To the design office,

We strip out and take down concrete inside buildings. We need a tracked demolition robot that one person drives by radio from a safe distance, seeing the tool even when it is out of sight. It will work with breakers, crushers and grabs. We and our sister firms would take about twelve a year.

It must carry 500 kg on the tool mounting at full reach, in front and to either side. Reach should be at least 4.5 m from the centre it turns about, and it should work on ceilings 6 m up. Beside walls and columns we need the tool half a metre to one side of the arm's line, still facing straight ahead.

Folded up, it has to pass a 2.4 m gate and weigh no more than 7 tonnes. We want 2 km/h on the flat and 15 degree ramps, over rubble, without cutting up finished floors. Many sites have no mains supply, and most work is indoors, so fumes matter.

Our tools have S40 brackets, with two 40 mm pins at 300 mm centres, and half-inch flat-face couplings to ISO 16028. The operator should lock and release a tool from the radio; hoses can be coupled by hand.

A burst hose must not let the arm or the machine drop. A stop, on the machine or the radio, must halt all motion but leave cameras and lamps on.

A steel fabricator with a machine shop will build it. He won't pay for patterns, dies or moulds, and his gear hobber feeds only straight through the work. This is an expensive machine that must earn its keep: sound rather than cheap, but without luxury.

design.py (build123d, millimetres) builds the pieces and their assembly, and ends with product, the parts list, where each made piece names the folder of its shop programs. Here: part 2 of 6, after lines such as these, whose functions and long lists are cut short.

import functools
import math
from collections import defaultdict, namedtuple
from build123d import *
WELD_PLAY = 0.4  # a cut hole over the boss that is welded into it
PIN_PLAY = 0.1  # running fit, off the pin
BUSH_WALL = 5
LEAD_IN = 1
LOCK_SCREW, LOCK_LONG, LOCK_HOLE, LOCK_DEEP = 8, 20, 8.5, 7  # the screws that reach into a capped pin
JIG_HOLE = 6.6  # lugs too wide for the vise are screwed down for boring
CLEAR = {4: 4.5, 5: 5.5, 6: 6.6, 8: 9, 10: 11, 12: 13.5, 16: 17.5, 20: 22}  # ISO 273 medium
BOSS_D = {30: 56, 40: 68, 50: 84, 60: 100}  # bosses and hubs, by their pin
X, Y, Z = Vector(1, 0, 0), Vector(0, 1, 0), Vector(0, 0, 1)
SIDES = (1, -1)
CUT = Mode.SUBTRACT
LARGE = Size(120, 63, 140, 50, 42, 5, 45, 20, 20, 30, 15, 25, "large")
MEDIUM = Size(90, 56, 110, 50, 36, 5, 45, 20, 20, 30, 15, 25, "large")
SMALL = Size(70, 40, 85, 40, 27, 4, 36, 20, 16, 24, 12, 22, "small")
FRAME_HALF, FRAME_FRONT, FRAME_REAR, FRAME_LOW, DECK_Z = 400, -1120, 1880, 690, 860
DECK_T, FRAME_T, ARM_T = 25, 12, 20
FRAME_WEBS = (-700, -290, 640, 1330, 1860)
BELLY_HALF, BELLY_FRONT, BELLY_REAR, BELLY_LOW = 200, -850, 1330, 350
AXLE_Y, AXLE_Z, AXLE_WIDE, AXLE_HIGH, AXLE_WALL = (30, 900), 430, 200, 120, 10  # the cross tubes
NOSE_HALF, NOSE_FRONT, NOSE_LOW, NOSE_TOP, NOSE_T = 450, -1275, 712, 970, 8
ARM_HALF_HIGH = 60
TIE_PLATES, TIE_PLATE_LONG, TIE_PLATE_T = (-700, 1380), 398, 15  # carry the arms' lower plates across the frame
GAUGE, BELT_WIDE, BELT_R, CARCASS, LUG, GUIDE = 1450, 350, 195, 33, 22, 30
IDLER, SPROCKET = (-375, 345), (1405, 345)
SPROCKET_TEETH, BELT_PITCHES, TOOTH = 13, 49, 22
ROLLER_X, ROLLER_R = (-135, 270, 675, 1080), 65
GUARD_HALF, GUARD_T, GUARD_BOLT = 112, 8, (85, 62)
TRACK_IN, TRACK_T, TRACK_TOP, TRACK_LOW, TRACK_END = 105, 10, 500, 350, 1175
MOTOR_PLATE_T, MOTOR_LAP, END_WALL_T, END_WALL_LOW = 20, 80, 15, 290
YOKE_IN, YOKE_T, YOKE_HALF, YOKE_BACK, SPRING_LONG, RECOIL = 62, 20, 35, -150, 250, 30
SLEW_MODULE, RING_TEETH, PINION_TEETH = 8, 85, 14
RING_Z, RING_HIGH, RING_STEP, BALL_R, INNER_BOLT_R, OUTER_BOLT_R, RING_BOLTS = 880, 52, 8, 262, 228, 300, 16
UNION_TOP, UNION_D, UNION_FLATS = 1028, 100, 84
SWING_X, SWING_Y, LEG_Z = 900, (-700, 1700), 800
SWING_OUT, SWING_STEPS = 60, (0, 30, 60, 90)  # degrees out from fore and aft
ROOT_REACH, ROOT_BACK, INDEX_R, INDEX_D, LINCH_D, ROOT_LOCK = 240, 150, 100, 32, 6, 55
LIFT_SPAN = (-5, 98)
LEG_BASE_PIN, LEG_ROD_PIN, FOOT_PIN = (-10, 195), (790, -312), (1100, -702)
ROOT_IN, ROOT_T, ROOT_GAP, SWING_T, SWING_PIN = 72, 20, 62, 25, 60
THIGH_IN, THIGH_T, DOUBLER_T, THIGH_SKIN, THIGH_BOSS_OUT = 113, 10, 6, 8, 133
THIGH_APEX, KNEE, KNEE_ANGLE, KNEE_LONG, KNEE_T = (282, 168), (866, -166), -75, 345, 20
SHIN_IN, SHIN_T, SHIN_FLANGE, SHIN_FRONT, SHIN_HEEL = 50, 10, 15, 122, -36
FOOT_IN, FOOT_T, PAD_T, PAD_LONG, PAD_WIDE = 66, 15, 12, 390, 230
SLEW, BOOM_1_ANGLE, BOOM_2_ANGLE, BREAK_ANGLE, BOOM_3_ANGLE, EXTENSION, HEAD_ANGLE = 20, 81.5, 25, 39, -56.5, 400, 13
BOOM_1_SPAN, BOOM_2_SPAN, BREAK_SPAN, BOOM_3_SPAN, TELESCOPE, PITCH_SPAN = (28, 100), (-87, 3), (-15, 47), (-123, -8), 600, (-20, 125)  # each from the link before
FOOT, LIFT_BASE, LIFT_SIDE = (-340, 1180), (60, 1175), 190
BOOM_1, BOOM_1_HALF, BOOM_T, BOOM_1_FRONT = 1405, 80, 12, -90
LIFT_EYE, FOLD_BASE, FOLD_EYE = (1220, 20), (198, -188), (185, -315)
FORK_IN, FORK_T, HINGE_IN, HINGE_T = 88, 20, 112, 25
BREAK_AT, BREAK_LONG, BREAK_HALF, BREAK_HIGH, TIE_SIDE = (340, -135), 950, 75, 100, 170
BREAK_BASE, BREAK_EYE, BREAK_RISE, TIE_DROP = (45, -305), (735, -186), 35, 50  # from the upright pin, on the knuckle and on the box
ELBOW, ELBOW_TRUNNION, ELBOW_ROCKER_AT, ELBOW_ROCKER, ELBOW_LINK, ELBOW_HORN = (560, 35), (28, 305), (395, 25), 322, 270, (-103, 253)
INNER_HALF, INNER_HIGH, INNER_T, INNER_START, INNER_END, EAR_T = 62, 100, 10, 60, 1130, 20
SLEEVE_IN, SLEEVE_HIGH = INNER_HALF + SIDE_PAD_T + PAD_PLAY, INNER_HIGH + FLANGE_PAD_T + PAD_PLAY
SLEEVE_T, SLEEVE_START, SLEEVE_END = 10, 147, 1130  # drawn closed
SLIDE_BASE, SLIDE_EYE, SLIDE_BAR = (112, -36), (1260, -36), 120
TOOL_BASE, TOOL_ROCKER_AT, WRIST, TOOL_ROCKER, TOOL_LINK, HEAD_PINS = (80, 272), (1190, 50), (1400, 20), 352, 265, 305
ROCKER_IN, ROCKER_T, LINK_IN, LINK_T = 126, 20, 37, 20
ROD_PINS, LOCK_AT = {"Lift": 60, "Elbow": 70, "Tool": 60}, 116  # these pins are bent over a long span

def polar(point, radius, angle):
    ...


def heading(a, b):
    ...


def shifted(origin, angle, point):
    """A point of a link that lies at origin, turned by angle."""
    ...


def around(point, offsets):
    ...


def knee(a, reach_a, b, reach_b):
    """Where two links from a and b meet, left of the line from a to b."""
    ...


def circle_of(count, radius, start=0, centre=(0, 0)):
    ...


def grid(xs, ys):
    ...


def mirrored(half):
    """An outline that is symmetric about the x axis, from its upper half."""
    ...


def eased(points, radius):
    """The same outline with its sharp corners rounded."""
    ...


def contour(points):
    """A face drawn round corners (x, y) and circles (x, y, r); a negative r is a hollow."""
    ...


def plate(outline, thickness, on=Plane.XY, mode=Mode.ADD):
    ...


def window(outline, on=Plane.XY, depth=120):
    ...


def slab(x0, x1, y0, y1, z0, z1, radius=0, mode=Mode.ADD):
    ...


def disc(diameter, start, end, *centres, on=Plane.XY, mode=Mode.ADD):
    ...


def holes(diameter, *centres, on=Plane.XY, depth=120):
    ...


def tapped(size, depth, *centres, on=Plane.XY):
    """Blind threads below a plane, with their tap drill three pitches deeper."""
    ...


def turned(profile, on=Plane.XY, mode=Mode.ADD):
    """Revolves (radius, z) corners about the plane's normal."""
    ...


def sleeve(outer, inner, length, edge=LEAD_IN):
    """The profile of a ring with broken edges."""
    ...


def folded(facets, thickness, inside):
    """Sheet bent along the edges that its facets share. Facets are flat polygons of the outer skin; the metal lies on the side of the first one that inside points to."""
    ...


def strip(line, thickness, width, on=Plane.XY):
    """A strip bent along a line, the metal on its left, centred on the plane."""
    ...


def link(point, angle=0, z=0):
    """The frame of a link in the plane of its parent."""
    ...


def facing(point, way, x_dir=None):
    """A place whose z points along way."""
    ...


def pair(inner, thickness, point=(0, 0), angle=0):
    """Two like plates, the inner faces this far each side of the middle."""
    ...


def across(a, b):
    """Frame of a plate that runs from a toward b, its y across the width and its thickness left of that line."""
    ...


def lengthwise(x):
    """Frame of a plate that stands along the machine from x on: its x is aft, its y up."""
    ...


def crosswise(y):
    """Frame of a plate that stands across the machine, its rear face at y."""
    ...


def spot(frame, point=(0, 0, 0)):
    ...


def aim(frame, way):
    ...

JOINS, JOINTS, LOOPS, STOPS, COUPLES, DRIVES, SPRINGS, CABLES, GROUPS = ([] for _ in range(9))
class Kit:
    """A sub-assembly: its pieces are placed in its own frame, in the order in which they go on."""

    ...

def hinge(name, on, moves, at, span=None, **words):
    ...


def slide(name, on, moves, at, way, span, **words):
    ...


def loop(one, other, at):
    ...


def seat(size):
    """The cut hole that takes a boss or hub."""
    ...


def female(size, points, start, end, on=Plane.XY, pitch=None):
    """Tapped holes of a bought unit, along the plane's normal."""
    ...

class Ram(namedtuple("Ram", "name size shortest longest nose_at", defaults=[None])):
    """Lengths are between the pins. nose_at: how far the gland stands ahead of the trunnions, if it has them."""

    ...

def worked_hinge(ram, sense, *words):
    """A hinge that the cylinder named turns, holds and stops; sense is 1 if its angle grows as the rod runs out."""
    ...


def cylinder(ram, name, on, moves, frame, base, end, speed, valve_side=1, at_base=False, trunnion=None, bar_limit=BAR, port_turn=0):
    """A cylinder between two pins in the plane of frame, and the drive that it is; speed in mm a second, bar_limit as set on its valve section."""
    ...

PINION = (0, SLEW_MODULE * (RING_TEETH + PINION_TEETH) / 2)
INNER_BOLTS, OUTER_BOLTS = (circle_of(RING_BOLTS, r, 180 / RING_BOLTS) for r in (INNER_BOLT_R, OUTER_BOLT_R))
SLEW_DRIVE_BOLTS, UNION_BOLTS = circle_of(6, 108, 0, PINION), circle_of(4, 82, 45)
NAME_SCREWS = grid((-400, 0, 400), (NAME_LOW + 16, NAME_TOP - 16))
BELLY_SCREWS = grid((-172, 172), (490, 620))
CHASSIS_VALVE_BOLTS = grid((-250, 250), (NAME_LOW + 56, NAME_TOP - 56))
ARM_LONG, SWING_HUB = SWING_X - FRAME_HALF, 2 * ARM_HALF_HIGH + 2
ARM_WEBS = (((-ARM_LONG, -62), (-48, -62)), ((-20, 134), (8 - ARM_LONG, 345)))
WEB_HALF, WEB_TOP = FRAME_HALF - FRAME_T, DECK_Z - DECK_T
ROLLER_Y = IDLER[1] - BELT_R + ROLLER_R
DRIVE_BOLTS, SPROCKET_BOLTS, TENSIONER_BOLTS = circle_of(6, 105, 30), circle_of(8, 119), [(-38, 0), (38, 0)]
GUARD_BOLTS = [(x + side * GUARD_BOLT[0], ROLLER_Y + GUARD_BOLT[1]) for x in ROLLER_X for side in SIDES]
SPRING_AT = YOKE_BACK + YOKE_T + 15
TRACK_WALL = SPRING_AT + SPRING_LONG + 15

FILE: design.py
def make_track_side():
    with BuildPart() as part:
        half, low = GUARD_HALF - 9, ROLLER_Y - 30
        lobes = [p for x in ROLLER_X for p in ((x - half, TRACK_LOW), (x - half, low), (x + half, low), (x + half, TRACK_LOW))]
        plate(eased([(IDLER[0] + 100, TRACK_TOP), (IDLER[0] - 125, TRACK_TOP - 35), (IDLER[0] - 125, 295), (lobes[0][0], 295), *lobes[1:-1], (lobes[-1][0], TRACK_TOP)], 12), TRACK_T)
        holes(CLEAR[16], *grid(ROLLER_X, (ROLLER_Y,)))
        holes(10, *GUARD_BOLTS)
    return part.part


def make_roller_guard():
    with BuildPart() as part:
        plate(eased(mirrored([(-38, GUARD_HALF - 15), (-20, GUARD_HALF), (80, GUARD_HALF), (105, GUARD_HALF - 30)]), 8), GUARD_T)
        holes(CLEAR[16])
        holes(CLEAR[10], *mirrored([GUARD_BOLT[::-1]]))
    return part.part


def make_track_top():
    with BuildPart() as part:
        slab(IDLER[0] + 190, TRACK_END, -TRACK_IN, TRACK_IN, 0, TRACK_T)
    return part.part


def make_track_wall():
    with BuildPart() as part:
        slab(-TRACK_IN, TRACK_IN, -58, TRACK_TOP - TRACK_T - IDLER[1], 0, 15)
        holes(CLEAR[12], *TENSIONER_BOLTS)
    return part.part


def make_track_skid():
    with BuildPart() as part:
        high = IDLER[1] + BELT_R - TRACK_TOP - 1
        plate(eased([(-200, 0), (200, 0), (130, high), (-130, high)], 3), 20)
    return part.part


def make_yoke_guide():
    with BuildPart() as part:
        slab(IDLER[0] - 60, YOKE_BACK - 2, 0, 35, 0, TRACK_T)
    return part.part


def make_motor_plate():
    with BuildPart() as part:
        end, top, low = TRACK_END - SPROCKET[0], TRACK_TOP - TRACK_T - SPROCKET[1], END_WALL_LOW - SPROCKET[1]
        plate([(0, 0, 140), (end + 40, top), (end - MOTOR_LAP, top), (end - MOTOR_LAP, low), (end - 22, low), (end - 8, -125, 8)], MOTOR_PLATE_T)
        holes(170.4)  # pilots the travel drive
        holes(CLEAR[16], *DRIVE_BOLTS)
    return part.part


def make_track_end():
    """Closes the track frame's box, and ties the motor plate to the outer side."""
    with BuildPart() as part:
        half = TRACK_IN - MOTOR_PLATE_T / 2
        slab(-half, half, END_WALL_LOW, TRACK_TOP - TRACK_T, 0, END_WALL_T)
    return part.part


def make_travel_motor():
    with BuildPart() as part:
        turned([(0, -250), (70, -250), (70, -200), (85, -190), (85, -85), (122, -85), (122, -57), (70, -57), (70, 60), (0, 60)])
        tapped(16, 22, *DRIVE_BOLTS, on=Plane(facing((0, 0, -85), -Z, X)))
    return part.part


def make_travel_hub():
    with BuildPart() as part:
        turned([(70.1, -56.5), (100, -56.5), (100, -34), (134, -34), (134, -12.5), (100, -12.5), (100, 112), (92, 120), (60, 120), (55, 128), (0, 128), (0, 60.5), (70.1, 60.5)])
        holes(12, *SPROCKET_BOLTS)
    return part.part


def make_sprocket():
    with BuildPart() as part:
        disc(2 * BELT_R, 0, 25)
        tooth = eased([(BELT_R - 12, -29), (BELT_R + TOOTH - 0.2, -14), (BELT_R + TOOTH - 0.2, 14), (BELT_R - 12, 29)], 4)
        extrude([Rot(0, 0, 90 + 360 * k / SPROCKET_TEETH) * contour(tooth) for k in range(SPROCKET_TEETH)], 25, dir=Z)
        holes(200.6)
        holes(CLEAR[12], *SPROCKET_BOLTS)
    return part.part


def axle(diameter, half):
    with BuildPart() as part:
        disc(diameter, -half, half)
        for side in SIDES:
            tapped(16, 28, on=Plane((0, 0, side * half), z_dir=Z * side))
    return part.part


def axle_threads(half):
    return [thread for side in SIDES for thread in female(16, [(0, 0)], side * half, side * (half - 28))]


def wheel(bore, half_profile):
    with BuildPart() as part:
        turned([(bore / 2 + 0.05, half_profile[0][1]), *half_profile, *((r, -z) for r, z in reversed(half_profile)), (bore / 2 + 0.05, -half_profile[0][1])])
    return part.part


def make_roller_axle():
    return axle(40, TRACK_IN)


def make_roller():
    return wheel(40, [(40, TRACK_IN - 0.5), (40, 96), (ROLLER_R, 94), (ROLLER_R, 56), (32, 52)])


def make_idler_axle():
    return axle(50, YOKE_IN)


def make_idler():
    return wheel(50, [(50, YOKE_IN - 0.5), (55, 14), (135, 14), (140, 52), (BELT_R - GUIDE - 2, 52), (BELT_R - GUIDE - 2, 19), (BELT_R, 17)])


def make_yoke_arm():
    with BuildPart() as part:
        plate([(0, 0, YOKE_HALF), (YOKE_BACK - IDLER[0], -YOKE_HALF), (YOKE_BACK - IDLER[0], YOKE_HALF)], YOKE_T)
        holes(CLEAR[16])
    return part.part


def make_yoke_back():
    with BuildPart() as part:
        slab(0.5 - TRACK_IN, TRACK_IN - 0.5, -YOKE_HALF, YOKE_HALF, 0, YOKE_T)
        holes(CLEAR[16])
    return part.part


def make_tensioner_rod():
    with BuildPart() as part:
        turned([(0, -15), (56, -15), (56, 0), (18, 0), (18, 150), (24, 150), (24, 165), (0, 165)])
        tapped(16, 28, on=Plane(facing((0, 0, -15), -Z)))
    return part.part


def make_tensioner_barrel():
    with BuildPart() as part:
        turned([(18.1, 70), (31, 70), (31, SPRING_LONG), (56, SPRING_LONG), (56, SPRING_LONG + 15), (0, SPRING_LONG + 15), (0, 165 + RECOIL), (24.1, 165 + RECOIL), (24.1, 150), (18.1, 150)])
        disc(12, SPRING_LONG, SPRING_LONG + 15, *TENSIONER_BOLTS, mode=CUT)
    return part.part


def make_recoil_spring():
    with BuildPart() as part:
        disc(108, 0, SPRING_LONG)
        holes(68, depth=SPRING_LONG + 1)
    return part.part


def track_frame(frame, side, tubes):
    kit = Kit(f"track frame {side}", "frame", facing((side * GAUGE / 2, 0, 0), X, Y))
    top = kit.put("Track top", facing((0, TRACK_TOP - TRACK_T, 0), Y, X))
    wall = kit.put("Track wall", facing((TRACK_WALL, IDLER[1], 0), X, -Z), -Y, 200, weld=top)
    kit.put("Track skid", link(((IDLER[0] + SPROCKET[0]) / 2, TRACK_TOP), z=-10), Y, 60, weld=top)
    sides = kit.both("Track side", pair(TRACK_IN, TRACK_T), weld=[top, wall])
    for cheek, z in zip(sides, (TRACK_IN, 35 - TRACK_IN)):
        for y in (YOKE_HALF + 0.5, -YOKE_HALF - 0.5 - TRACK_T):
            kit.put("Yoke guide", facing((0, IDLER[1] + y, z), Y, X), -X, 400, weld=cheek)
    inner = sides[side > 0]
    mount = kit.put("Motor plate", pair(TRACK_IN - MOTOR_PLATE_T, MOTOR_PLATE_T, SPROCKET)[side > 0], X, 200, weld=[inner, top])
    kit.put("Track end", facing((TRACK_END - END_WALL_T, 0, side * MOTOR_PLATE_T / 2), X, -Z), X, 450, weld=[mount, top, sides[side < 0]])
    frame.fit(kit, Z * side, 200)
    JOINS.extend([inner, tube, "weld"] for tube in tubes)


def track(machine, name, side):
    frame = facing((side * GAUGE / 2, 0, 0), X, Y)
    outward = lambda point, z=0: frame * facing((*point, side * z), Z * side, X * side)
    yoke = Kit(name + " idler and yoke", name + " yoke", frame)
    along = lambda x, way=1: facing((x, IDLER[1], 0), X * way, -Z)
    back = yoke.put("Yoke back", along(YOKE_BACK))
    yoke.both("Yoke arm", pair(YOKE_IN, YOKE_T, IDLER), weld=back)
    plunger, housing, spring = yoke.unit([("Tensioner rod", None), ("Tensioner barrel", "frame"), ("Recoil spring", "frame")], along(SPRING_AT), X, 60)
    yoke.screws("Bolt M16x45", along(YOKE_BACK, -1), [(0, 0)])
    _, idler = yoke.unit([("Idler axle", None), ("Idler", name + " idler")], link(IDLER), -X, 400)
    for s in SIDES:
        yoke.screws("Bolt M16x45", facing((*IDLER, s * (YOKE_IN + YOKE_T)), Z * s, X), [(0, 0)])
    machine.fit(yoke, -X, 800)
    machine.screws("Bolt M12x30", frame * along(TRACK_WALL + 15), TENSIONER_BOLTS, 45)
    for k, x in enumerate(ROLLER_X, 1):
        body = f"{name} roller {k}"
        machine.unit([("Roller axle", None), ("Roller", body)], frame * link((x, ROLLER_Y)), -Z, 120)
        hinge(body, "frame", body, frame * link((x, ROLLER_Y)))
    for x in ROLLER_X:
        machine.put("Roller guard", outward((x, ROLLER_Y), TRACK_IN + TRACK_T) * Rot(0, 0, 90), X * side, 40, beside=x > ROLLER_X[0])
    outside = outward((0, 0), TRACK_IN + TRACK_T + GUARD_T)
    machine.screws("Bolt M10x20", outside, [(side * x, y) for x, y in GUARD_BOLTS], 40)
    machine.screws("Bolt M16x40", outside, [(side * x, ROLLER_Y) for x in ROLLER_X], 55)
    machine.screws("Bolt M16x35", outward((0, 0), -TRACK_IN - TRACK_T) * Rot(0, 180, 0), [(-side * x, ROLLER_Y) for x in ROLLER_X], 50)
    motor, drum = machine.unit([("Travel motor", None), ("Travel hub", name + " sprocket")], outward(SPROCKET), X * side, 400)
    machine.screws("Bolt M16x40", outward(SPROCKET, -TRACK_IN) * Rot(180, 0, 0), DRIVE_BOLTS, 200)
    sprocket = machine.put("Sprocket", outward(SPROCKET, -12.5), X * side, 200, name + " sprocket")
    machine.screws("Bolt M12x45", outward(SPROCKET, 12.5), SPROCKET_BOLTS, 60, name + " sprocket")
    belt = machine.put("Track belt", frame)
    machine.steps[-1] = {"put": [belt], "in_place": "wound"}
    slide(name + " recoil", "frame", yoke.body, frame * link(IDLER), X, (0, RECOIL))
    STOPS.extend({"joint": name + " recoil", "at": at, "between": [plunger, housing]} for at in (0, RECOIL))
    SPRINGS.append({"copy": spring, "from": ["frame", spot(frame * along(SPRING_AT + SPRING_LONG))], "to": [yoke.body, spot(frame * along(SPRING_AT))]})
    hinge(name + " idler", yoke.body, name + " idler", frame * link(IDLER))
    hinge(name, "frame", name + " sprocket", frame * link(SPROCKET))
    COUPLES.append({"follows": name + " idler", "drive": name, "between": [idler, sprocket], "belt": belt})
    DRIVES.append({"joint": name, "by": [motor, drum], "rated": 5000, "peak": 6000, "speed": 190, "brake": True})


# ---------------------------------------------------------------- slew
def involute_teeth(module, teeth, backlash, start=0, steps=3, pressure=20):
    """The outline of a spur gear, a tooth on the angle start."""
    pitch, involute = module * teeth / 2, lambda a: math.tan(a) - a
    base, root = pitch * math.cos(math.radians(pressure)), pitch - 1.25 * module
    half = lambda r: math.degrees((math.pi * module / 2 - backlash) / (2 * pitch) + involute(math.radians(pressure)) - involute(math.acos(min(base / r, 1))))
    low = max(base, root + 0.25 * module)
    radii = [root, *(low + (pitch + module - low) * k / steps for k in range(steps + 1))]
    return [polar((0, 0), r, start + 360 * k / teeth + way * half(r)) for k in range(teeth) for way in (-1, 1) for r in radii[::-way]]


def make_ring_inner_race():
    with BuildPart() as part:
        turned([(198, 0), (BALL_R - 0.1, 0), (BALL_R - 0.1, 20), (BALL_R + 8, 30), (BALL_R - 0.1, 40), (BALL_R - 0.1, RING_HIGH), (198, RING_HIGH)])
        holes(CLEAR[16], *INNER_BOLTS)
    return part.part


def make_ring_outer_race():
    with BuildPart() as part:
        plate(involute_teeth(SLEW_MODULE, RING_TEETH, 0.5, 90 - SLEW), RING_HIGH, Plane.XY.offset(RING_STEP))
        turned([(0, 0), (BALL_R, 0), (BALL_R, 19.9), (BALL_R + 8.2, 30), (BALL_R, 40.1), (BALL_R, 70), (0, 70)], mode=CUT)
        holes(16, *OUTER_BOLTS)
    return part.part


def make_slew_drive():
    with BuildPart() as part:
        turned([(30, -60), (30, 12), (80, 12), (80, -DECK_T), (124, -DECK_T), (124, -DECK_T - 22), (92, -DECK_T - 22), (92, -200), (70, -210), (70, -340), (55, -345), (55, -390), (0, -390), (0, -60)])
        holes(12, *circle_of(6, 108))
    return part.part


def make_slew_pinion():
    with BuildPart() as part:
        plate(involute_teeth(SLEW_MODULE, PINION_TEETH, 0.5, 180 / PINION_TEETH - 90), RING_HIGH + 4, Plane.XY.offset(RING_Z + RING_STEP - DECK_Z - 2))
        disc(59.9, -59.5, 30)
    return part.part


def make_union_body():
    with BuildPart() as part:
        turned([(0, -300), (45, -300), (45, -210), (66, -210), (66, 0), (96, 0), (96, 15), (40, 15), (40, -135), (48, -135), (48, -150), (0, -150)])
        holes(CLEAR[10], *UNION_BOLTS)
    return part.part


def make_union_rotor():
    with BuildPart() as part:
        top = UNION_TOP - DECK_Z
        turned([(0, -149.9), (47.5, -149.9), (47.5, -135.1), (39.95, -135.1), (39.95, 16), (UNION_D / 2, 16), (UNION_D / 2, top), (0, top)])
        for side in SIDES:
            slab(side * UNION_FLATS / 2, side * UNION_D, -UNION_D, UNION_D, top - 60, top, mode=CUT)
    return part.part


def main_frame(machine):
    """The welded frame; returns the frame of each leg's swing pin, its way out, and the plate that its index pin sticks in."""
    kit = Kit("main frame", "frame", Location())
    deck = kit.put("Deck", Pos(0, 0, WEB_TOP))
    kit.put("Ring seat", Pos(0, 0, DECK_Z), Z, 60, weld=deck)
    sides = [kit.put("Frame side", lengthwise(x), -Z, 200, weld=deck) for x in (WEB_HALF, -FRAME_HALF)]
    for y in FRAME_WEBS:
        kit.put("Frame web", crosswise(y), -Z, 200, weld=[deck, *sides])
    for y in TIE_PLATES:
        kit.put("Frame tie", Pos(0, y, LEG_Z - ARM_HALF_HIGH + (ARM_T - TIE_PLATE_T) / 2), -Z, 100, weld=sides)
    floor = kit.put("Frame floor", Pos(0, 0, FRAME_LOW - FRAME_T), -Z, 60, weld=sides)
    back = kit.put("Nose back", crosswise(FRAME_FRONT), -Y, 60, weld=[deck, *sides])
    corners, hubs = [], []
    for y, fore in zip(SWING_Y, SIDES):
        for side in SIDES:
            arm = Kit(f"arm {len(corners) + 1}", "frame", facing((side * SWING_X, y, LEG_Z), Z * side * fore, X * side))
            plates = [arm.put("Arm plate", Pos(0, 0, -ARM_HALF_HIGH))]
            webs = [arm.put(piece, across(*line), Z, 120, weld=plates[0]) for piece, line in zip(("Arm front web", "Arm rear web"), ARM_WEBS)]
            plates.append(arm.put("Arm plate", Pos(0, 0, ARM_HALF_HIGH - ARM_T), Z, 60, weld=webs))
            hubs.append((arm.hub(Location(), SWING_PIN, SWING_HUB, plates), arm.frame))
            kit.fit(arm, X, 100)
            top, under = plates[::-side * fore]
            JOINS.extend(([top, deck, "weld"], [under, sides[side < 0], "weld"]))
            corners.append((Pos(side * SWING_X, y, LEG_Z) * Rot(0, 0, fore * (side * SWING_OUT - 90)), side * fore, top))
    bellies = [kit.put("Belly side", lengthwise(x), -Z, 100, weld=floor) for x in (BELLY_HALF, -BELLY_HALF - FRAME_T)]
    kit.put("Belly front", crosswise(BELLY_FRONT), -Y, 100, weld=bellies)
    tubes = [kit.put("Cross tube", facing((0, y, AXLE_Z), X, Y), X, 1100, weld=bellies) for y in AXLE_Y]
    for side in SIDES:
        track_frame(kit, side, tubes)
    box = kit.put("Nose box", Location(), -Y, 100, weld=back)
    for x, side in ((NOSE_HALF - NOSE_T, 1), (-NOSE_HALF, -1)):
        kit.put("Nose end", lengthwise(x), X * side, 60, weld=[box, back])
    for tube, at in hubs:
        kit.bushes(tube, at, SWING_PIN, SWING_HUB)
    machine.fit(kit, Z)
    return corners


def chassis_units(machine):
    machine.put("Chassis valve", crosswise(FRAME_FRONT - FRAME_T), -Y, 300)
    machine.screws("Bolt M10x20", crosswise(FRAME_FRONT - FRAME_T - 10), CHASSIS_VALVE_BOLTS)
    machine.put("Name plate", crosswise(NOSE_FRONT), -Y, 40)
    machine.screws("Button screw M8x12", crosswise(NOSE_FRONT - 3), NAME_SCREWS)
    machine.put("Belly cover", crosswise(BELLY_FRONT - FRAME_T), -Y, 40)
    machine.screws("Button screw M8x12", crosswise(BELLY_FRONT - FRAME_T - 3), BELLY_SCREWS)
    motor, pinion = machine.unit([("Slew drive", None), ("Slew pinion", "slew pinion")], Pos(*PINION, DECK_Z), -Z, 700)
    machine.screws("Bolt M12x45", Pos(0, 0, DECK_Z), SLEW_DRIVE_BOLTS)
    machine.put("Union body", Pos(0, 0, DECK_Z), Z, 400)
    machine.put("Union rotor", TURRET * Pos(0, 0, DECK_Z), body="turret", beside=True)
    machine.screws("Bolt M10x30", Pos(0, 0, DECK_Z + 15), UNION_BOLTS)
    machine.put("Ring inner race", Pos(0, 0, RING_Z), Z, 250)
    gear = machine.put("Ring outer race", TURRET * Pos(0, 0, RING_Z), body="turret", beside=True)
    machine.screws("Bolt M16x70", Pos(0, 0, RING_Z + RING_HIGH), INNER_BOLTS, 100)
    hinge("slew", "frame", "turret", Pos(0, 0, RING_Z))
    hinge("slew pinion", "frame", "slew pinion", Pos(*PINION, DECK_Z))
    COUPLES.append({"follows": "slew pinion", "drive": "slew", "ratio": -RING_TEETH / PINION_TEETH, "between": [pinion, gear]})
    DRIVES.append({"joint": "slew", "by": [motor, pinion], "rated": 14000, "peak": 17000, "speed": 30, "brake": True})


# ---------------------------------------------------------------- outriggers
THIGH_OUT = THIGH_IN + THIGH_T
KNEE_BOLTS = grid((50, 172, 295), (-90, 90))
THIGH_TOP, THIGH_TOE = shifted(KNEE, KNEE_ANGLE, (0, -KNEE_T)), shifted(KNEE, KNEE_ANGLE, (KNEE_LONG, -KNEE_T))
THIGH_FLOOR = ((85, -105), shifted(KNEE, KNEE_ANGLE, (KNEE_LONG - 22, -KNEE_T - 8)))
SHIN_PIN = shifted((0, 0), -KNEE_ANGLE, (FOOT_PIN[0] - KNEE[0], FOOT_PIN[1] - KNEE[1]))
LINCH_DROP = 2 * (ROOT_GAP + SWING_T) + 7
FOOT_DROP = LEG_Z + FOOT_PIN[1]
LEG_RAM = Ram("Leg", LARGE, *(round(math.dist(LEG_BASE_PIN, shifted((0, 0), a, LEG_ROD_PIN)), 1) for a in LIFT_SPAN[::-1]))


def make_root_cheek():
    with BuildPart() as part:
        top = ROOT_GAP + SWING_T
        toe = [shifted((0, 0), LIFT_SPAN[0], polar(THIGH_FLOOR[0], up, heading(*THIGH_FLOOR) + 90)) for up in (0, 16)]  # stops the thigh's floor
        plate([(-ROOT_BACK, -top), (10, -top), *toe, (*LEG_BASE_PIN, 60), (-200, top + 12), (-200, ROOT_GAP), (-ROOT_BACK, ROOT_GAP)], ROOT_T)
        holes(seat(50), (0, 0), LEG_BASE_PIN)
    return part.part


def make_root_plate():
    with BuildPart() as part:
        plate([(ROOT_REACH - 95, -ROOT_IN), (ROOT_REACH - 95, ROOT_IN), (0, 0, ROOT_IN), (-INDEX_R, 0, 38)], SWING_T)
        holes(SWING_PIN)
        holes(INDEX_D, (-INDEX_R, 0))
    return part.part


def make_root_web():
    with BuildPart() as part:
        slab(-ROOT_GAP, ROOT_GAP, -ROOT_IN, ROOT_IN, 0, THIGH_T)
    return part.part


def make_index_pin():
    with BuildPart() as part:
        r, low = INDEX_D / 2 - 0.2, -LINCH_DROP - 14
        turned([(0, low), (r - 3, low), (r, low + 6), (r, 0), (22, 0), (22, 8), (11, 8), (11, 20), (22, 20), (22, 28), (20, 30), (0, 30)])
        holes(LINCH_D + 0.5, (0, -LINCH_DROP), on=Plane.XZ)
    return part.part


def make_linch_pin():
    with BuildPart() as part:
        turned([(0, -42), (2, -42), (LINCH_D / 2, -39), (LINCH_D / 2, 0), (5, 0), (5, 10), (0, 10)])
    return part.part


def make_thigh_side():
    with BuildPart() as part:
        plate([(0, 0, 78), THIGH_TOE, THIGH_TOP, THIGH_APEX], THIGH_T)
        holes(seat(50), (0, 0), LEG_ROD_PIN)
    return part.part


def make_thigh_root_doubler():
    with BuildPart() as part:
        plate([(0, 0, 66), (215, -160, 8), (330, -95, -60), (465, 30, 8), (280, 136, 8)], DOUBLER_T)
        window(eased([(75, -30), (165, -82), (275, 15), (235, 50)], 8))
        holes(seat(50))
    return part.part


def make_thigh_knee_doubler():
    with BuildPart() as part:
        plate([(598, -340), (905, -468), (830, -172), (812, -165), (552, -50, -280)], DOUBLER_T)
        holes(seat(50), LEG_ROD_PIN)
    return part.part


def make_thigh_rib():
    with BuildPart() as part:
        plate([(*LEG_ROD_PIN, 60), *(shifted(KNEE, KNEE_ANGLE, (run, -KNEE_T)) for run in (215, 35))], KNEE_T)  # backs the rod pin beside the eye
        holes(seat(50), LEG_ROD_PIN)
    return part.part


def make_thigh_cover():
    with BuildPart() as part:
        slab(20, math.dist(THIGH_APEX, THIGH_TOP) - THIGH_SKIN, 0, THIGH_OUT - 4, 0, THIGH_SKIN)
        window([(0, -10), (0, 40), (90, 20, 20), (110, -10)])  # the holding valve passes as the leg rises
    return part.part


def make_thigh_floor():
    with BuildPart() as part:
        slab(0, math.dist(*THIGH_FLOOR), -THIGH_IN, THIGH_IN, 0, THIGH_SKIN)
        holes(20, (math.dist(*THIGH_FLOOR) - 50, 0))  # drain
    return part.part


def make_thigh_end():
    with BuildPart() as part:
        slab(0, KNEE_LONG, -THIGH_OUT, THIGH_OUT, 0, KNEE_T)
        holes(16, *KNEE_BOLTS)
    return part.part


def make_shin_flange():
    with BuildPart() as part:
        slab(0, KNEE_LONG, -THIGH_OUT, THIGH_OUT, 0, SHIN_FLANGE, 20)
        holes(CLEAR[16], *KNEE_BOLTS)
    return part.part


def make_shin_side():
    with BuildPart() as part:
        plate([(4, SHIN_FLANGE), (KNEE_LONG + 2, SHIN_FLANGE), (KNEE_LONG + 2, SHIN_HEEL - 2), (472, SHIN_HEEL - 2), (515, 22), (*SHIN_PIN, 48), (92, SHIN_FRONT + 4), (-2, SHIN_FLANGE + 5)], SHIN_T)
        holes(seat(40), SHIN_PIN)
    return part.part


def make_shin_back():
    with BuildPart() as part:
        strip([(SHIN_PIN[0] + 12, SHIN_FRONT + 10), (95, SHIN_FRONT), (8, SHIN_FLANGE + 8)], THIGH_SKIN, 2 * SHIN_IN)
    return part.part


def make_shin_heel():
    with BuildPart() as part:
        strip([(KNEE_LONG + 3, SHIN_HEEL), (470, SHIN_HEEL), (512, 22), (512, 100)], THIGH_SKIN, 2 * SHIN_IN)
    return part.part


def make_shin_rib():
    with BuildPart() as part:
        plate([(0, 0), (85, 0), (77, 12), (8, 12)], THIGH_SKIN)
    return part.part


def make_foot_pad():
    with BuildPart() as part:
        half, wide, fold = PAD_LONG / 2, PAD_WIDE / 2, 65 - PAD_LONG / 2
        sole = [(x, 0, z) for x, z in mirrored([(fold, wide), (half - 32, wide), (half - 20, wide - 12)])]
        toe = [(x, 18 * (fold - x) / 65, z) for x, z in mirrored([(fold, wide), (20 - half, wide), (-half, wide - 20)])]
        folded([sole, toe], PAD_T, Y)
    return part.part


def make_foot_cheek():
    with BuildPart() as part:
        low = PAD_T - FOOT_DROP
        plate([(-118, low), (118, low), (124, low + 14), (0, 0, 42), (-124, low + 14)], FOOT_T)
        holes(40)
    return part.part


def outrigger(machine, name, swing_at, out, arm):
    """swing_at: the frame of the swing pin, x along the leg; out: 1 if it swings outward anticlockwise."""
    frame = swing_at * Pos(ROOT_REACH, 0, 0) * Rot(90, 0, 0)
    root, leg, foot = Kit(name + " root", name + " root", frame), Kit(name + " thigh", name + " leg", frame), Kit(name + " foot", name + " foot", frame)
    ahead = math.copysign(1, swing_at.position.X)  # the collars are on the side that looks forward
    fork = lambda point, angle: link(point, angle) * Rot(90 - 90 * ahead, 0, 0)
    web = root.put("Root web", facing((-125, 0, 0), X, Y))
    plates = [root.put("Root plate", facing((-ROOT_REACH, y, 0), Y, X), Y * s, 100, weld=web) for y, s in ((ROOT_GAP, 1), (-ROOT_GAP - SWING_T, -1))]
    cheeks = root.both("Root cheek", pair(ROOT_IN, ROOT_T), weld=[web, *plates])
    hub_long = 2 * THIGH_IN - 2
    tube = root.hub(Location(), 50, hub_long, cheeks)
    at_base = link(LEG_BASE_PIN, 120)
    root.locked_bosses(at_base, 50, LINK_IN, ROOT_IN + ROOT_T, cheeks)
    root.collar(name + " swing", facing((-ROOT_REACH, 0, 0), Y, Z), SWING_PIN, 2 * (ROOT_GAP + SWING_T), plates[0])
    root.bushes(tube, Location(), 50, hub_long)
    machine.fit(root, X, 400)
    machine.pin(name + " swing")
    index = machine.put("Index pin", swing_at * Pos(-INDEX_R, 0, ROOT_GAP + SWING_T), Z, 220, name + " index pin")
    at_linch = swing_at * facing((-INDEX_R, INDEX_D / 2, ROOT_GAP + SWING_T - LINCH_DROP), Y)
    machine.put("Linch pin", at_linch, aim(at_linch, Z), 50, name + " linch pin")

    floor = leg.put("Thigh floor", across(*THIGH_FLOOR))
    sides = leg.both("Thigh side", pair(THIGH_IN, THIGH_T), weld=floor)
    at_knee = link(KNEE, KNEE_ANGLE)
    outward = aim(at_knee, Y)
    end = leg.put("Thigh end", at_knee * facing((0, -KNEE_T, 0), Y, X), outward, 100, weld=sides)
    for k, at in enumerate(pair(37, KNEE_T)):
        leg.put("Thigh rib", at, aim(at_knee, -X), 300, beside=k > 0, weld=end)
    half = leg.put("Thigh cover", across(THIGH_APEX, THIGH_TOP), Y, 100, weld=sides[1])
    leg.put("Thigh cover", across(THIGH_APEX, THIGH_TOP) * Pos(0, 0, THIGH_SKIN) * Rot(180, 0, 0), Y, 100, weld=[sides[0], half])
    for pin_name, piece, point, inner in ((" lift", "Thigh root doubler", (0, 0), THIGH_IN), (" rod", "Thigh knee doubler", LEG_ROD_PIN, LINK_IN)):
        doublers = [leg.put(piece, at, Z * s, 60, weld=side) for at, s, side in zip(pair(THIGH_OUT, DOUBLER_T), SIDES, sides)]
        leg.collar(name + pin_name, fork(point, 65), 50, 2 * THIGH_BOSS_OUT, leg.bosses(point, 50, inner, THIGH_BOSS_OUT, doublers)[ahead < 0])
    ram = cylinder(LEG_RAM, name, root.body, leg.body, frame, LEG_BASE_PIN, LEG_ROD_PIN, 27, at_base=True)
    machine.fit(ram, X, 300)
    machine.capped_pin(frame * at_base, 50, 2 * (ROOT_IN + ROOT_T), root.body, ROOT_LOCK)
    machine.fit(leg, Vector(*polar((0, 0), 1, heading(LEG_BASE_PIN, LEG_ROD_PIN))), 1000)
    machine.pin(name + " lift")
    machine.pin(name + " rod")

    shin = Kit(name + " shin", leg.body, frame * at_knee)
    flange = shin.put("Shin flange", facing((0, 0, 0), Y, X))
    sides = shin.both("Shin side", pair(SHIN_IN, SHIN_T), weld=flange)
    shin.put("Shin back", Location(), Y, 200, weld=sides)
    shin.put("Shin heel", Location(), -Y, 200, weld=sides)
    for s, side in zip(SIDES, sides):
        for x in (350, 450):
            shin.put("Shin rib", facing((x - s * THIGH_SKIN / 2, 25, s * (SHIN_IN + SHIN_T)), X * s, Y), Z * s, 40, weld=side)
    tube = shin.hub(link(SHIN_PIN), 40, 2 * FOOT_IN - 2, sides)
    shin.bushes(tube, link(SHIN_PIN), 40, 2 * FOOT_IN - 2)
    machine.fit(shin, Y, 200)
    machine.screws("Bolt M16x35", shin.frame * facing((0, SHIN_FLANGE, 0), Y, X), KNEE_BOLTS, body=leg.body)
    pad = foot.put("Foot pad", link((FOOT_PIN[0], -LEG_Z)))
    lugs = [foot.put("Foot cheek", at, Y, 60, weld=pad) for at in pair(FOOT_IN, FOOT_T, FOOT_PIN)]
    foot.collar(name + " foot", fork(FOOT_PIN, 0), 40, 2 * (FOOT_IN + FOOT_T), lugs[ahead < 0])
    machine.fit(foot, X, 400)
    machine.pin(name + " foot")

    slide(name + " linch", root.body, name + " linch pin", at_linch, Z, (0, 50), loose=True)
    slide(name + " index", root.body, name + " index pin", swing_at * Pos(-INDEX_R, 0, 0), Z, (0, 200), loose=True, after={name + " linch": 50})
    hinge(name + " swing", "frame", root.body, swing_at, sorted(out * (a - SWING_OUT) for a in (SWING_STEPS[0], SWING_STEPS[-1])), holds_by=[index, arm], after={name + " linch": 50, name + " index": 200})
    STOPS.append({"joint": name + " swing", "at": out * (SWING_STEPS[-1] - SWING_OUT), "between": [cheeks[out > 0], arm]})
    worked_hinge(name, -1, name + " lift", root.body, leg.body, frame, LIFT_SPAN)
    hinge(name + " foot", leg.body, foot.body, frame * link(FOOT_PIN), (-18, 18), holds_by="load", after={name + " lift": 20})
    return frame


# ---------------------------------------------------------------- the boom's linkages
TURRET = Rot(0, 0, SLEW)
IN_BOOM = TURRET * facing((0, 0, 0), -X, -Y)
BOOM_2_BEND, BOOM_3_BEND, PITCH_BEND = BOOM_2_ANGLE - BOOM_1_ANGLE, BOOM_3_ANGLE - BOOM_2_ANGLE, HEAD_ANGLE - BOOM_3_ANGLE
AT_BOOM_1 = IN_BOOM * link(FOOT, BOOM_1_ANGLE)
AT_BOOM_2 = AT_BOOM_1 * link((BOOM_1, 0), BOOM_2_BEND)
FLAT = Rot(90, 0, 0)  # from the boom's plane to that of the break: y across, z down
IN_BREAK = AT_BOOM_2 * link(BREAK_AT) * FLAT

AT_KNUCKLE = IN_BREAK * link(polar((0, 0), BREAK_LONG, BREAK_ANGLE)) * FLAT.inverse()
AT_BOOM_3 = AT_KNUCKLE * link(ELBOW, BOOM_3_BEND)
AT_SLEEVE = AT_BOOM_3 * Pos(EXTENSION, 0, 0)
AT_HEAD = AT_SLEEVE * link(WRIST, PITCH_BEND)


def lift_eye(angle):
    return shifted(FOOT, angle, LIFT_EYE)


def fold_eye(bend):
    return shifted((BOOM_1, 0), bend, FOLD_EYE)


def break_eye(angle):
    return shifted((0, 0), angle, BREAK_EYE)


def elbow_eye(bend):
    return knee(ELBOW_ROCKER_AT, ELBOW_ROCKER, shifted(ELBOW, bend, ELBOW_HORN), ELBOW_LINK)


def tool_eye(bend):
    return knee(TOOL_ROCKER_AT, TOOL_ROCKER, polar(WRIST, HEAD_PINS, bend), TOOL_LINK)


def lengths(base, end, span):
    return sorted(round(math.dist(base, end(angle)), 1) for angle in span)


LIFT_RAM = Ram("Lift", MEDIUM, *lengths(LIFT_BASE, lift_eye, BOOM_1_SPAN))
FOLD_RAM = Ram("Fold", LARGE, *lengths(FOLD_BASE, fold_eye, BOOM_2_SPAN))
BREAK_RAM = Ram("Break", SMALL, *lengths(BREAK_BASE, break_eye, BREAK_SPAN))
ELBOW_RAM = Ram("Elbow", LARGE, *lengths(ELBOW_TRUNNION, elbow_eye, BOOM_3_SPAN), 132)
SLIDE_RAM = Ram("Telescope", SMALL, SLIDE_EYE[0] - SLIDE_BASE[0], SLIDE_EYE[0] - SLIDE_BASE[0] + TELESCOPE)
TOOL_RAM = Ram("Tool", MEDIUM, *lengths(TOOL_BASE, tool_eye, PITCH_SPAN))


def span_from(span, pose):
    return [limit - pose for limit in span]


# ---------------------------------------------------------------- boom 1
BOOM_1_IN, FORK_OUT, HUB_LONG = BOOM_1_HALF - BOOM_T, FORK_IN + FORK_T, 2 * FORK_IN - 2
BOOM_1_BACK = [(1300, 76), (520, 168), (60, 88)]
SENSOR_SCREWS = [(-32, 0), (32, 0)]
BOOM_1_SENSOR, BREAK_SENSOR, SLEEVE_SENSOR = (800, 20), (160, -120), (700, -20)


def sensor_holes(at):
    holes(6, *(shifted(at, 0, p) for p in SENSOR_SCREWS))


def make_inclinometer():
    with BuildPart() as part:
        slab(-42, 42, -22, 22, 0, 5, 6)
        slab(-22, 22, -22, 22, 5, 24, 4)
        holes(CLEAR[6], *SENSOR_SCREWS)
    return part.part


def inclinometer(kit, at, z):
    kit.put("Inclinometer", link(at, z=z), Z, 60)
    kit.screws("Button screw M6x12", link(at, z=z + 5), SENSOR_SCREWS)


def make_boom_1_side():
    with BuildPart() as part:
        plate([(0, 0, 96), (BOOM_1 - 110, BOOM_1_FRONT - 6), (BOOM_1, 0, 80), (520, 22, 156)], BOOM_T)
        holes(seat(60), (0, 0), (BOOM_1, 0))
        holes(seat(LIFT_RAM.rod_pin), LIFT_EYE)
        sensor_holes(BOOM_1_SENSOR)
    return part.part


def make_boom_1_front():
    with BuildPart() as part:
        slab(45, BOOM_1 - 60, -BOOM_1_IN, BOOM_1_IN, 0, BOOM_T)
    return part.part


def make_boom_1_back():
    with BuildPart() as part:
        strip(BOOM_1_BACK, BOOM_T, 2 * BOOM_1_IN)
    return part.part


def make_fold_lug():
    with BuildPart() as part:
        plate([(*FOLD_BASE, 51), (FOLD_BASE[0] + 58, BOOM_1_FRONT), (FOLD_BASE[0] - 135, BOOM_1_FRONT)], HINGE_T)
        holes(50, FOLD_BASE)
    return part.part


def boom_1(machine):
    kit = Kit("boom 1", "boom 1", AT_BOOM_1)
    front = kit.put("Boom 1 front", across((0, BOOM_1_FRONT), (1, BOOM_1_FRONT)))
    lugs = [kit.put("Fold lug", at, -Y, 60, weld=front) for at in pair(LINK_IN, HINGE_T)]
    kit.collar("fold base", link(FOLD_BASE, -90), 50, 2 * (LINK_IN + HINGE_T), lugs[0])
    sides = kit.both("Boom 1 side", pair(BOOM_1_IN, BOOM_T), weld=front)
    kit.put("Boom 1 back", Location(), Y, 200, weld=sides)
    tubes = [kit.hub(link((x, 0)), 60, HUB_LONG, sides) for x in (0, BOOM_1)]
    inner = LIFT_SIDE - LINK_IN
    kit.put(f"Boss {LIFT_RAM.rod_pin}x{2 * inner}", link(LIFT_EYE, 90, -inner), Z, 2 * inner + 40, weld=sides)
    for tube, x in zip(tubes, (0, BOOM_1)):
        kit.bushes(tube, link((x, 0)), 60, HUB_LONG)
    inclinometer(kit, BOOM_1_SENSOR, BOOM_1_HALF)
    machine.fit(kit, X, 400)
    machine.pin("boom 1")
    worked_hinge("left lift", 1, "boom 1", "turret", "boom 1", IN_BOOM * link(FOOT), span_from(BOOM_1_SPAN, BOOM_1_ANGLE))
    for name, side in (("right lift", 1), ("left lift", -1)):
        frame = IN_BOOM * Pos(0, 0, side * LIFT_SIDE)
        machine.fit(cylinder(LIFT_RAM, name, "turret", "boom 1", frame, LIFT_BASE, lift_eye(BOOM_1_ANGLE), 75, -1), X, 300)
        machine.pin(name)
    machine.capped_pin(AT_BOOM_1 * link(LIFT_EYE, 90), LIFT_RAM.rod_pin, 2 * (LIFT_SIDE + LINK_IN), "boom 1", LOCK_AT)


# ---------------------------------------------------------------- boom 2: root knuckle, break box, tie and outer knuckle
HINGE_OUT, BREAK_IN = HINGE_IN + HINGE_T, BREAK_HALF - INNER_T
TIE = (0, -TIE_SIDE)
HORN_HALF, HORN_SLOT, HORN_RISE, BLOCK_T, BLOCK_PLAY = 108, 46, 28, 35, 0.15
TRUNNION_D, RING_T, RING_HALF, RING_TALL, TRUNNION_END = 60, 70, FORK_IN - 0.5, 84, FORK_OUT + FORK_T + 2
UPWARD = Rot(180, 0, 0)  # in the plane of the break
HORN = around(ELBOW_TRUNNION, [(HORN_HALF - 20, HORN_RISE), (-HORN_HALF, HORN_RISE), (-HORN_HALF, -70), (30 - HORN_HALF, -130)])
HORN_SCREWS = grid((-70, 70), (FORK_T / 2,))


def make_root_knuckle_side():
    with BuildPart() as part:
        edge, low = BREAK_AT[0] - 48, BREAK_AT[1] - HINGE_OUT
        plate([(0, 0, 82), (-22, -175, -62), (*FOLD_EYE, 64), (edge - 30, low), (edge - 30, BREAK_AT[1] - HINGE_IN), (edge, BREAK_AT[1] - HINGE_IN + 2), (edge, BREAK_AT[1] + HINGE_IN - 2), (edge - 30, BREAK_AT[1] + HINGE_IN), (edge - 30, 22)], FORK_T)
        holes(seat(60))
        holes(seat(50), FOLD_EYE)
        sensor_holes(BREAK_SENSOR)
    return part.part


def make_fold_eye_rib():
    with BuildPart() as part:
        web, low = BREAK_AT[0] - 112, BREAK_AT[1] - HINGE_OUT  # backs the fold cylinder's pin beside the eye
        plate([(*FOLD_EYE, 62), (web + 80, low), (web - 6, low), (web - 6, low + HINGE_T), (web, low + HINGE_T), (web, low + 120)], FORK_T)
        holes(seat(50), FOLD_EYE)
    return part.part


def hinge_plate(back, neck):
    """Carries an upright pin and the tie's. From neck to back it lies between the knuckle's sides."""
    with BuildPart() as part:
        plate([(back, -FORK_IN), (back, FORK_IN), (neck, FORK_IN), (0, 0, 80), (*TIE, 46), (neck, 20 - TIE_SIDE), (neck, -FORK_IN)], HINGE_T)
        holes(60)
        holes(40, TIE)
        holes(JIG_HOLE, (-55, 50), (-45, -110))
    return part.part


def make_root_top_plate():
    return hinge_plate(-230, -77)


def make_root_low_plate():
    return hinge_plate(-118, -77)


def make_outer_hinge_plate():
    with BuildPart() as part:
        plate([(170, -FORK_IN), (170, FORK_IN), (47, FORK_IN), (0, 0, 80), (*TIE, 46), (22, -FORK_OUT - 12), (22, -FORK_OUT + 4), (47, -FORK_OUT + 4), (47, -FORK_IN)], HINGE_T)
        holes(JIG_HOLE, *mirrored([(120, 50)]))
        holes(60)
        holes(40, TIE)
    return part.part


def make_knuckle_web():
    with BuildPart() as part:
        slab(-FORK_IN, FORK_IN, -HINGE_IN, HINGE_IN, 0, FORK_T)
    return part.part


def make_break_base_lug():
    with BuildPart() as part:
        plate([(-220, -FORK_OUT), (-55, -FORK_OUT), (0, -TIE_SIDE, -48), (*BREAK_BASE, 44), (-70, -290, 30)], FORK_T)
        holes(40, BREAK_BASE)
        holes(JIG_HOLE, (-150, -140), (-55, -280))
    return part.part


def make_break_eye_lug():
    with BuildPart() as part:
        side = DOUBLER_T - BREAK_HALF
        plate([(BREAK_EYE[0] - 105, side), (BREAK_EYE[0] + 30, side), (*BREAK_EYE, 42)], FORK_T)
        holes(40, BREAK_EYE)
    return part.part


def make_break_flange():
    with BuildPart() as part:
        plate([(0, 0, BREAK_HALF), (BREAK_LONG, 0, BREAK_HALF)], BOOM_T)
        holes(seat(60), (0, 0), (BREAK_LONG, 0))
    return part.part


def make_break_side():
    with BuildPart() as part:
        slab(10, BREAK_LONG - 10, BOOM_T - BREAK_HIGH, BREAK_HIGH - BOOM_T, 0, INNER_T)
    return part.part


def make_break_doubler():
    with BuildPart() as part:
        plate([(170, 0, 62), (380, -5, 60), (585, 30, 14)], DOUBLER_T)
    return part.part


def make_tie_bar():
    with BuildPart() as part:
        disc(45, BOSS_D[40] / 2, BREAK_LONG - BOSS_D[40] / 2)
    return part.part


def horn_slot():
    window([(*ELBOW_TRUNNION, HORN_SLOT), (ELBOW_TRUNNION[0], ELBOW_TRUNNION[1] + 2 * HORN_RISE, HORN_SLOT)])
    window(around(ELBOW_TRUNNION, [(-HORN_SLOT, HORN_RISE - 3), (HORN_SLOT, HORN_RISE - 3), (HORN_SLOT + 6, HORN_RISE + 3), (-HORN_SLOT - 6, HORN_RISE + 3)]))  # lead-in
    tapped(10, 24, *HORN_SCREWS, on=Plane(facing((ELBOW_TRUNNION[0], ELBOW_TRUNNION[1] + HORN_RISE, FORK_T), Y, X)))


def make_outer_knuckle_side():
    """Its horn takes the bearing block of the elbow cylinder's trunnion in a slot, whose walls bear the push."""
    with BuildPart() as part:
        plate([(48, -HINGE_OUT - 8), (215, -HINGE_OUT - 25, 12), (*ELBOW, 70), (260, HINGE_OUT - 5), *HORN, (18, HINGE_OUT + 8, -30)], FORK_T)
        holes(seat(60), ELBOW)
        holes(seat(50), ELBOW_ROCKER_AT)
        horn_slot()
    return part.part


def make_horn_doubler():
    with BuildPart() as part:
        plate([*HORN[:3], (HORN[3][0] + 4, HORN[3][1] + 10), (30, HORN[3][1] + 10), (120, 60, 25), (185, 190, 12)], FORK_T)
        horn_slot()
    return part.part


def make_horn_cap():
    """A bearing block in one piece. Its ears close metal to metal on the horn, so the screws don't squeeze the bush."""
    with BuildPart() as part:
        top, nose = HORN_RISE + BLOCK_T, HORN_SLOT - BLOCK_PLAY
        plate([(0, 0, nose), (nose, HORN_RISE), (HORN_HALF - 20, HORN_RISE), (HORN_HALF - 20, top), (20 - HORN_HALF, top), (20 - HORN_HALF, HORN_RISE), (-nose, HORN_RISE)], 2 * FORK_T)
        holes(TRUNNION_D + 2 * BUSH_WALL)
        for z in (FORK_T, 2 * FORK_T):
            holes(CLEAR[10], *HORN_SCREWS, on=Plane(facing((0, top, z), Y, X)))
    return part.part


def make_elbow_trunnion_ring():
    """Ring and trunnions are one piece, and the trunnions are cut in line after it is welded to the tube."""
    r = (TRUNNION_D - PIN_PLAY) / 2
    with BuildPart() as part:
        slab(-RING_HALF, RING_HALF, -RING_TALL, RING_TALL, 0, RING_T, 45)
        holes(LARGE.outer + WELD_PLAY)
        for side in SIDES:
            turned([(0, RING_HALF), (r, RING_HALF), (r, TRUNNION_END - LEAD_IN), (r - LEAD_IN, TRUNNION_END), (0, TRUNNION_END)], Plane((0, 0, RING_T / 2), z_dir=X * side))
    return part.part


def trunnion_blocks(ram, body, block, liner, places, depths=(0,)):
    """Two bushed blocks are slid over a cylinder's trunnions, and go into their slots with it."""
    for at, side in zip(places, SIDES):
        kit = Kit(f"{block.lower()} {side}", body, at)
        housing = kit.put(block)
        for z in depths:
            kit.put(liner, Pos(0, 0, z), Z, 50, press=housing)
        ram.fit(kit, Z * side, 55)


def elbow_trunnion(shell, tube):
    shell.put("Elbow trunnion ring", facing((-RING_T / 2, 0, 0), X, Z), X, 250, weld=tube)


def boom_2(machine):
    kit, flat = Kit("root knuckle", "boom 2", AT_BOOM_2), link(BREAK_AT) * FLAT
    web = kit.put("Knuckle web", facing((BREAK_AT[0] - 112, BREAK_AT[1], 0), X, -Z))
    top = kit.put("Root top plate", flat * Pos(0, 0, -HINGE_OUT), Y, 60, weld=web)
    low = kit.put("Root low plate", flat * Pos(0, 0, HINGE_IN), -Y, 60, weld=web)
    for k, at in enumerate(pair(LINK_IN, FORK_T)):
        kit.put("Fold eye rib", at, -X, 120, beside=k > 0, weld=[web, low])
    sides = [kit.put("Root knuckle side", at, -X, 400, weld=[web, top, low]) for at in pair(FORK_IN, FORK_T)]
    kit.collar("boom 2", Rot(0, 0, 90), 60, 2 * (FORK_OUT + 14), kit.bosses((0, 0), 60, FORK_IN, FORK_OUT + 14, sides)[0])
    kit.collar("fold eye", link(FOLD_EYE), 50, 2 * (FORK_OUT + 16), kit.bosses(FOLD_EYE, 50, LINK_IN, FORK_OUT + 16, sides)[0])
    kit.collar("break box", flat * UPWARD, 60, 2 * HINGE_OUT, top)
    kit.collar("break tie", flat * link(TIE) * UPWARD, 40, 2 * HINGE_OUT, top)
    level = Pos(0, 0, -BREAK_RISE)
    lugs = [level * at for at in pair(30, FORK_T)]
    upper = [kit.put("Break base lug", flat * at, -Z, 60, weld=sides[1]) for at in lugs][1]
    kit.collar("break base", flat * level * link(BREAK_BASE, -90) * UPWARD, 40, 2 * (30 + FORK_T), upper)
    inclinometer(kit, BREAK_SENSOR, FORK_OUT)
    machine.fit(cylinder(FOLD_RAM, "fold", "boom 1", "boom 2", AT_BOOM_1, FOLD_BASE, fold_eye(BOOM_2_BEND), 65, -1, port_turn=-35), Y, 300)
    machine.fit(kit, X, 400)
    for name in ("boom 2", "fold eye", "fold base"):
        machine.pin(name)
    worked_hinge("fold", 1, "boom 2", "boom 1", "boom 2", AT_BOOM_2, span_from(BOOM_2_SPAN, BOOM_2_BEND))

    box, tie = Kit("break box", "break box", IN_BREAK * link((0, 0), BREAK_ANGLE)), Kit("break tie", "break tie", IN_BREAK * link(TIE, BREAK_ANGLE))
    ends, tall = (Location(), Pos(BREAK_LONG, 0, 0)), 2 * HINGE_IN - 2
    flanges = [box.put("Break flange", Pos(0, 0, -BREAK_HIGH))]
    webs = [box.put("Break side", facing((0, y, 0), Y, X), Z, 60, weld=flanges[0]) for y in (BREAK_IN - 6, 6 - BREAK_HALF)]
    flanges.append(box.put("Break flange", Pos(0, 0, BREAK_HIGH - BOOM_T), Z, 60, weld=webs))
    for y, side, other in zip((BREAK_HALF - 6, -BREAK_HALF), SIDES, webs):
        box.put("Break doubler", facing((0, y, 0), Y, X), Y * side, 60, weld=other)
    upper = [box.put("Break eye lug", at, -Y, 60, weld=webs[1]) for at in lugs][1]
    box.collar("break eye", level * link(BREAK_EYE) * UPWARD, 40, 2 * (30 + FORK_T), upper)
    bar = tie.put("Tie bar", facing((0, 0, TIE_DROP), X))
    for kit, size, others in ((box, 60, flanges), (tie, 40, bar)):
        for at, tube in [(at, kit.hub(at, size, tall, others)) for at in ends]:
            kit.bushes(tube, at, size, tall)
        machine.fit(kit, X, 300)
        machine.pin(kit.name)

    kit, flat = Kit("outer knuckle", "knuckle", AT_KNUCKLE), FLAT
    web = kit.put("Knuckle web", facing((92, 0, 0), X, -Z))
    top = kit.put("Outer hinge plate", flat * Pos(0, 0, -HINGE_OUT), Y, 60, weld=web)
    low = kit.put("Outer hinge plate", flat * Pos(0, 0, HINGE_IN), -Y, 60, weld=web)
    sides = kit.both("Outer knuckle side", pair(FORK_IN, FORK_T), weld=[web, top, low])
    for at, side, cheek in zip(pair(FORK_OUT, FORK_T), SIDES, sides):
        kit.put("Horn doubler", at, Z * side, 40, weld=cheek)
    kit.collar("boom 3", link(ELBOW, -30), 60, 2 * (FORK_OUT + 14), kit.bosses(ELBOW, 60, FORK_IN, FORK_OUT + 14, sides)[0])
    kit.locked_bosses(link(ELBOW_ROCKER_AT, -90), 50, FORK_IN - 4, ROCKER_IN - 2, sides)
    kit.collar("outer box", flat * Rot(0, 0, 180) * UPWARD, 60, 2 * HINGE_OUT, top)
    kit.collar("outer tie", flat * link(TIE, 180) * UPWARD, 40, 2 * HINGE_OUT, top)
    machine.fit(kit, X, 400)
    machine.pin("outer box")
    machine.pin("outer tie")
    machine.fit(cylinder(BREAK_RAM, "break", "boom 2", "break box", IN_BREAK * level, BREAK_BASE, break_eye(BREAK_ANGLE), 60, -1), Y, 200)
    machine.pin("break base")
    machine.pin("break eye")
    worked_hinge("break", 1, "boom break", "boom 2", "break box", IN_BREAK, span_from(BREAK_SPAN, BREAK_ANGLE))
    hinge("outer knuckle", "break box", "knuckle", AT_KNUCKLE * FLAT)
    hinge("break tie", "boom 2", "break tie", tie.frame)
    loop("break tie", "knuckle", AT_KNUCKLE * FLAT * link(TIE))


# ---------------------------------------------------------------- rockers and links
SPACER_WALL, SPACER_LONG = 10, ROCKER_IN + ROCKER_T + 3 - LINK_IN - LINK_T
SPACER_LOCK = LINK_IN + LINK_T + 1 + SPACER_LONG / 2


def rocker(length, bow, size):
    spacer = size + 2 * SPACER_WALL
    with BuildPart() as part:
        plate([(0, 0, 46), (length / 2, bow - 152, -120), (length, 0, spacer / 2 + 11), (length / 2, bow - 60, 100)], ROCKER_T)
        holes(50 + 2 * BUSH_WALL, (0, 0))
        holes(spacer + WELD_PLAY, (length, 0))
    return part.part


def make_elbow_rocker():
    return rocker(ELBOW_ROCKER, 46, ELBOW_RAM.rod_pin)


def make_tool_rocker():
    return rocker(TOOL_ROCKER, 50, TOOL_RAM.rod_pin)


def rocker_spacer(size):
    with BuildPart() as part:
        turned(sleeve(size + 2 * SPACER_WALL, size, SPACER_LONG))
        disc(LOCK_SCREW, 0, size, (0, SPACER_LONG / 2), on=Plane.YZ, mode=CUT)
    return part.part


def link_side(length, size):
    with BuildPart() as part:
        plate([(0, 0, 55), (length / 2, -230, -198), (length, 0, size / 2 + 24), (length / 2, 230, -198)], LINK_T)
        holes(seat(50))
        holes(size + 2 * BUSH_WALL, (length, 0))
    return part.part


def make_elbow_link_side():
    return link_side(ELBOW_LINK, ELBOW_RAM.rod_pin)


def make_tool_link_side():
    return link_side(TOOL_LINK, TOOL_RAM.rod_pin)


def make_link_web():
    with BuildPart() as part:
        slab(48, 185, -LINK_IN, LINK_IN, 0, BOOM_T)
    return part.part


def linkage(machine, name, on, moves, frame, pivot, joint, horn, hub_long):
    """An H-link from the horn and two rockers from the pivot meet at the cylinder's rod."""
    bar = Kit(name.lower() + " link", name.lower() + " link", frame * link(horn, heading(horn, joint)))
    web = bar.put("Link web", across((0, -BOOM_T / 2), (1, -BOOM_T / 2)))
    sides = bar.both(name + " link side", pair(LINK_IN, LINK_T), weld=web)
    bar.bushes(bar.hub(Location(), 50, hub_long, sides), Location(), 50, hub_long)
    size = ROD_PINS[name]
    for side, at, cheek in zip(SIDES, pair(LINK_IN, LINK_T, (math.dist(horn, joint), 0)), sides):
        bar.put(f"Bush {size}x{LINK_T}", at, Z * side, 40, press=cheek)
    machine.fit(bar, Y * -1, 300)
    body, at = name.lower() + " rocker", frame * link(pivot, heading(pivot, joint))
    for side, place, spacer in zip(SIDES, pair(ROCKER_IN, ROCKER_T), pair(LINK_IN + LINK_T + 1, SPACER_LONG, (math.dist(pivot, joint), 0))):
        arm = Kit(f"{body} {side}", body, at)
        blade = arm.put(name + " rocker", place)
        arm.put(f"Rocker spacer {size}", spacer, Z, 120, weld=blade)
        arm.put(f"Bush 50x{ROCKER_T}", place, Z, 40, press=blade)
        machine.fit(arm, Z * side, 150)
    machine.capped_pin(frame * link(pivot, -90), 50, 2 * (ROCKER_IN + ROCKER_T), on, LOCK_AT)
    machine.capped_pin(at * Pos(math.dist(pivot, joint), 0, 0), size, 2 * (ROCKER_IN + ROCKER_T + 4), body, SPACER_LOCK)
    hinge(body, on, body, at)
    hinge(bar.body, moves, bar.body, bar.frame)
    loop(bar.body, body, frame * link(joint))


# ---------------------------------------------------------------- boom 3: inner box and sleeve
INNER_IN, EAR_OUT, SLEEVE_OUT = INNER_HALF - INNER_T, INNER_HALF + EAR_T, SLEEVE_IN + SLEEVE_T
PUCK_AT, PUCK_D, PUCK_PEG, PAD_LONG_3 = INNER_END - 70, 90, 40, 110
PUCK_SIDE, PUCK_SCREWS = 120, [(PUCK_AT - 25, 0), (PUCK_AT + 45, 0)]  # the flange pucks bear on the box's side walls
PAD_BOLTS = [(SLEEVE_START + 28, 0), (SLEEVE_START + 82, 0)]
TOOL_BOSS_OUT, SLIDE_BOSS_OUT, TOOL_LUG_TOE = 88, 84, 520
SLEEVE_NOSE = ((SLEEVE_END, SLEEVE_HIGH), (WRIST[0] - 60, WRIST[1] + 56))
EAR_HOSE = (12, 102)  # on the ear's neutral axis
BULKHEAD_AT, BULKHEADS = (-28, 158), [(168, 20), (213, 20), (258, 20), (190, -22), (236, -22), (281, -22)]
BULKHEAD_THREAD, BULKHEAD_HOLE = 22, 22.5  # ISO 8434-1, 15 L
BOX_START, BOX_END, BOX_BACK, BOX_FRONT, BOX_WIDE = 295, 830, -123, 20, 230
BOX_FITTINGS = grid((60, 105, 150, 195), (48,))
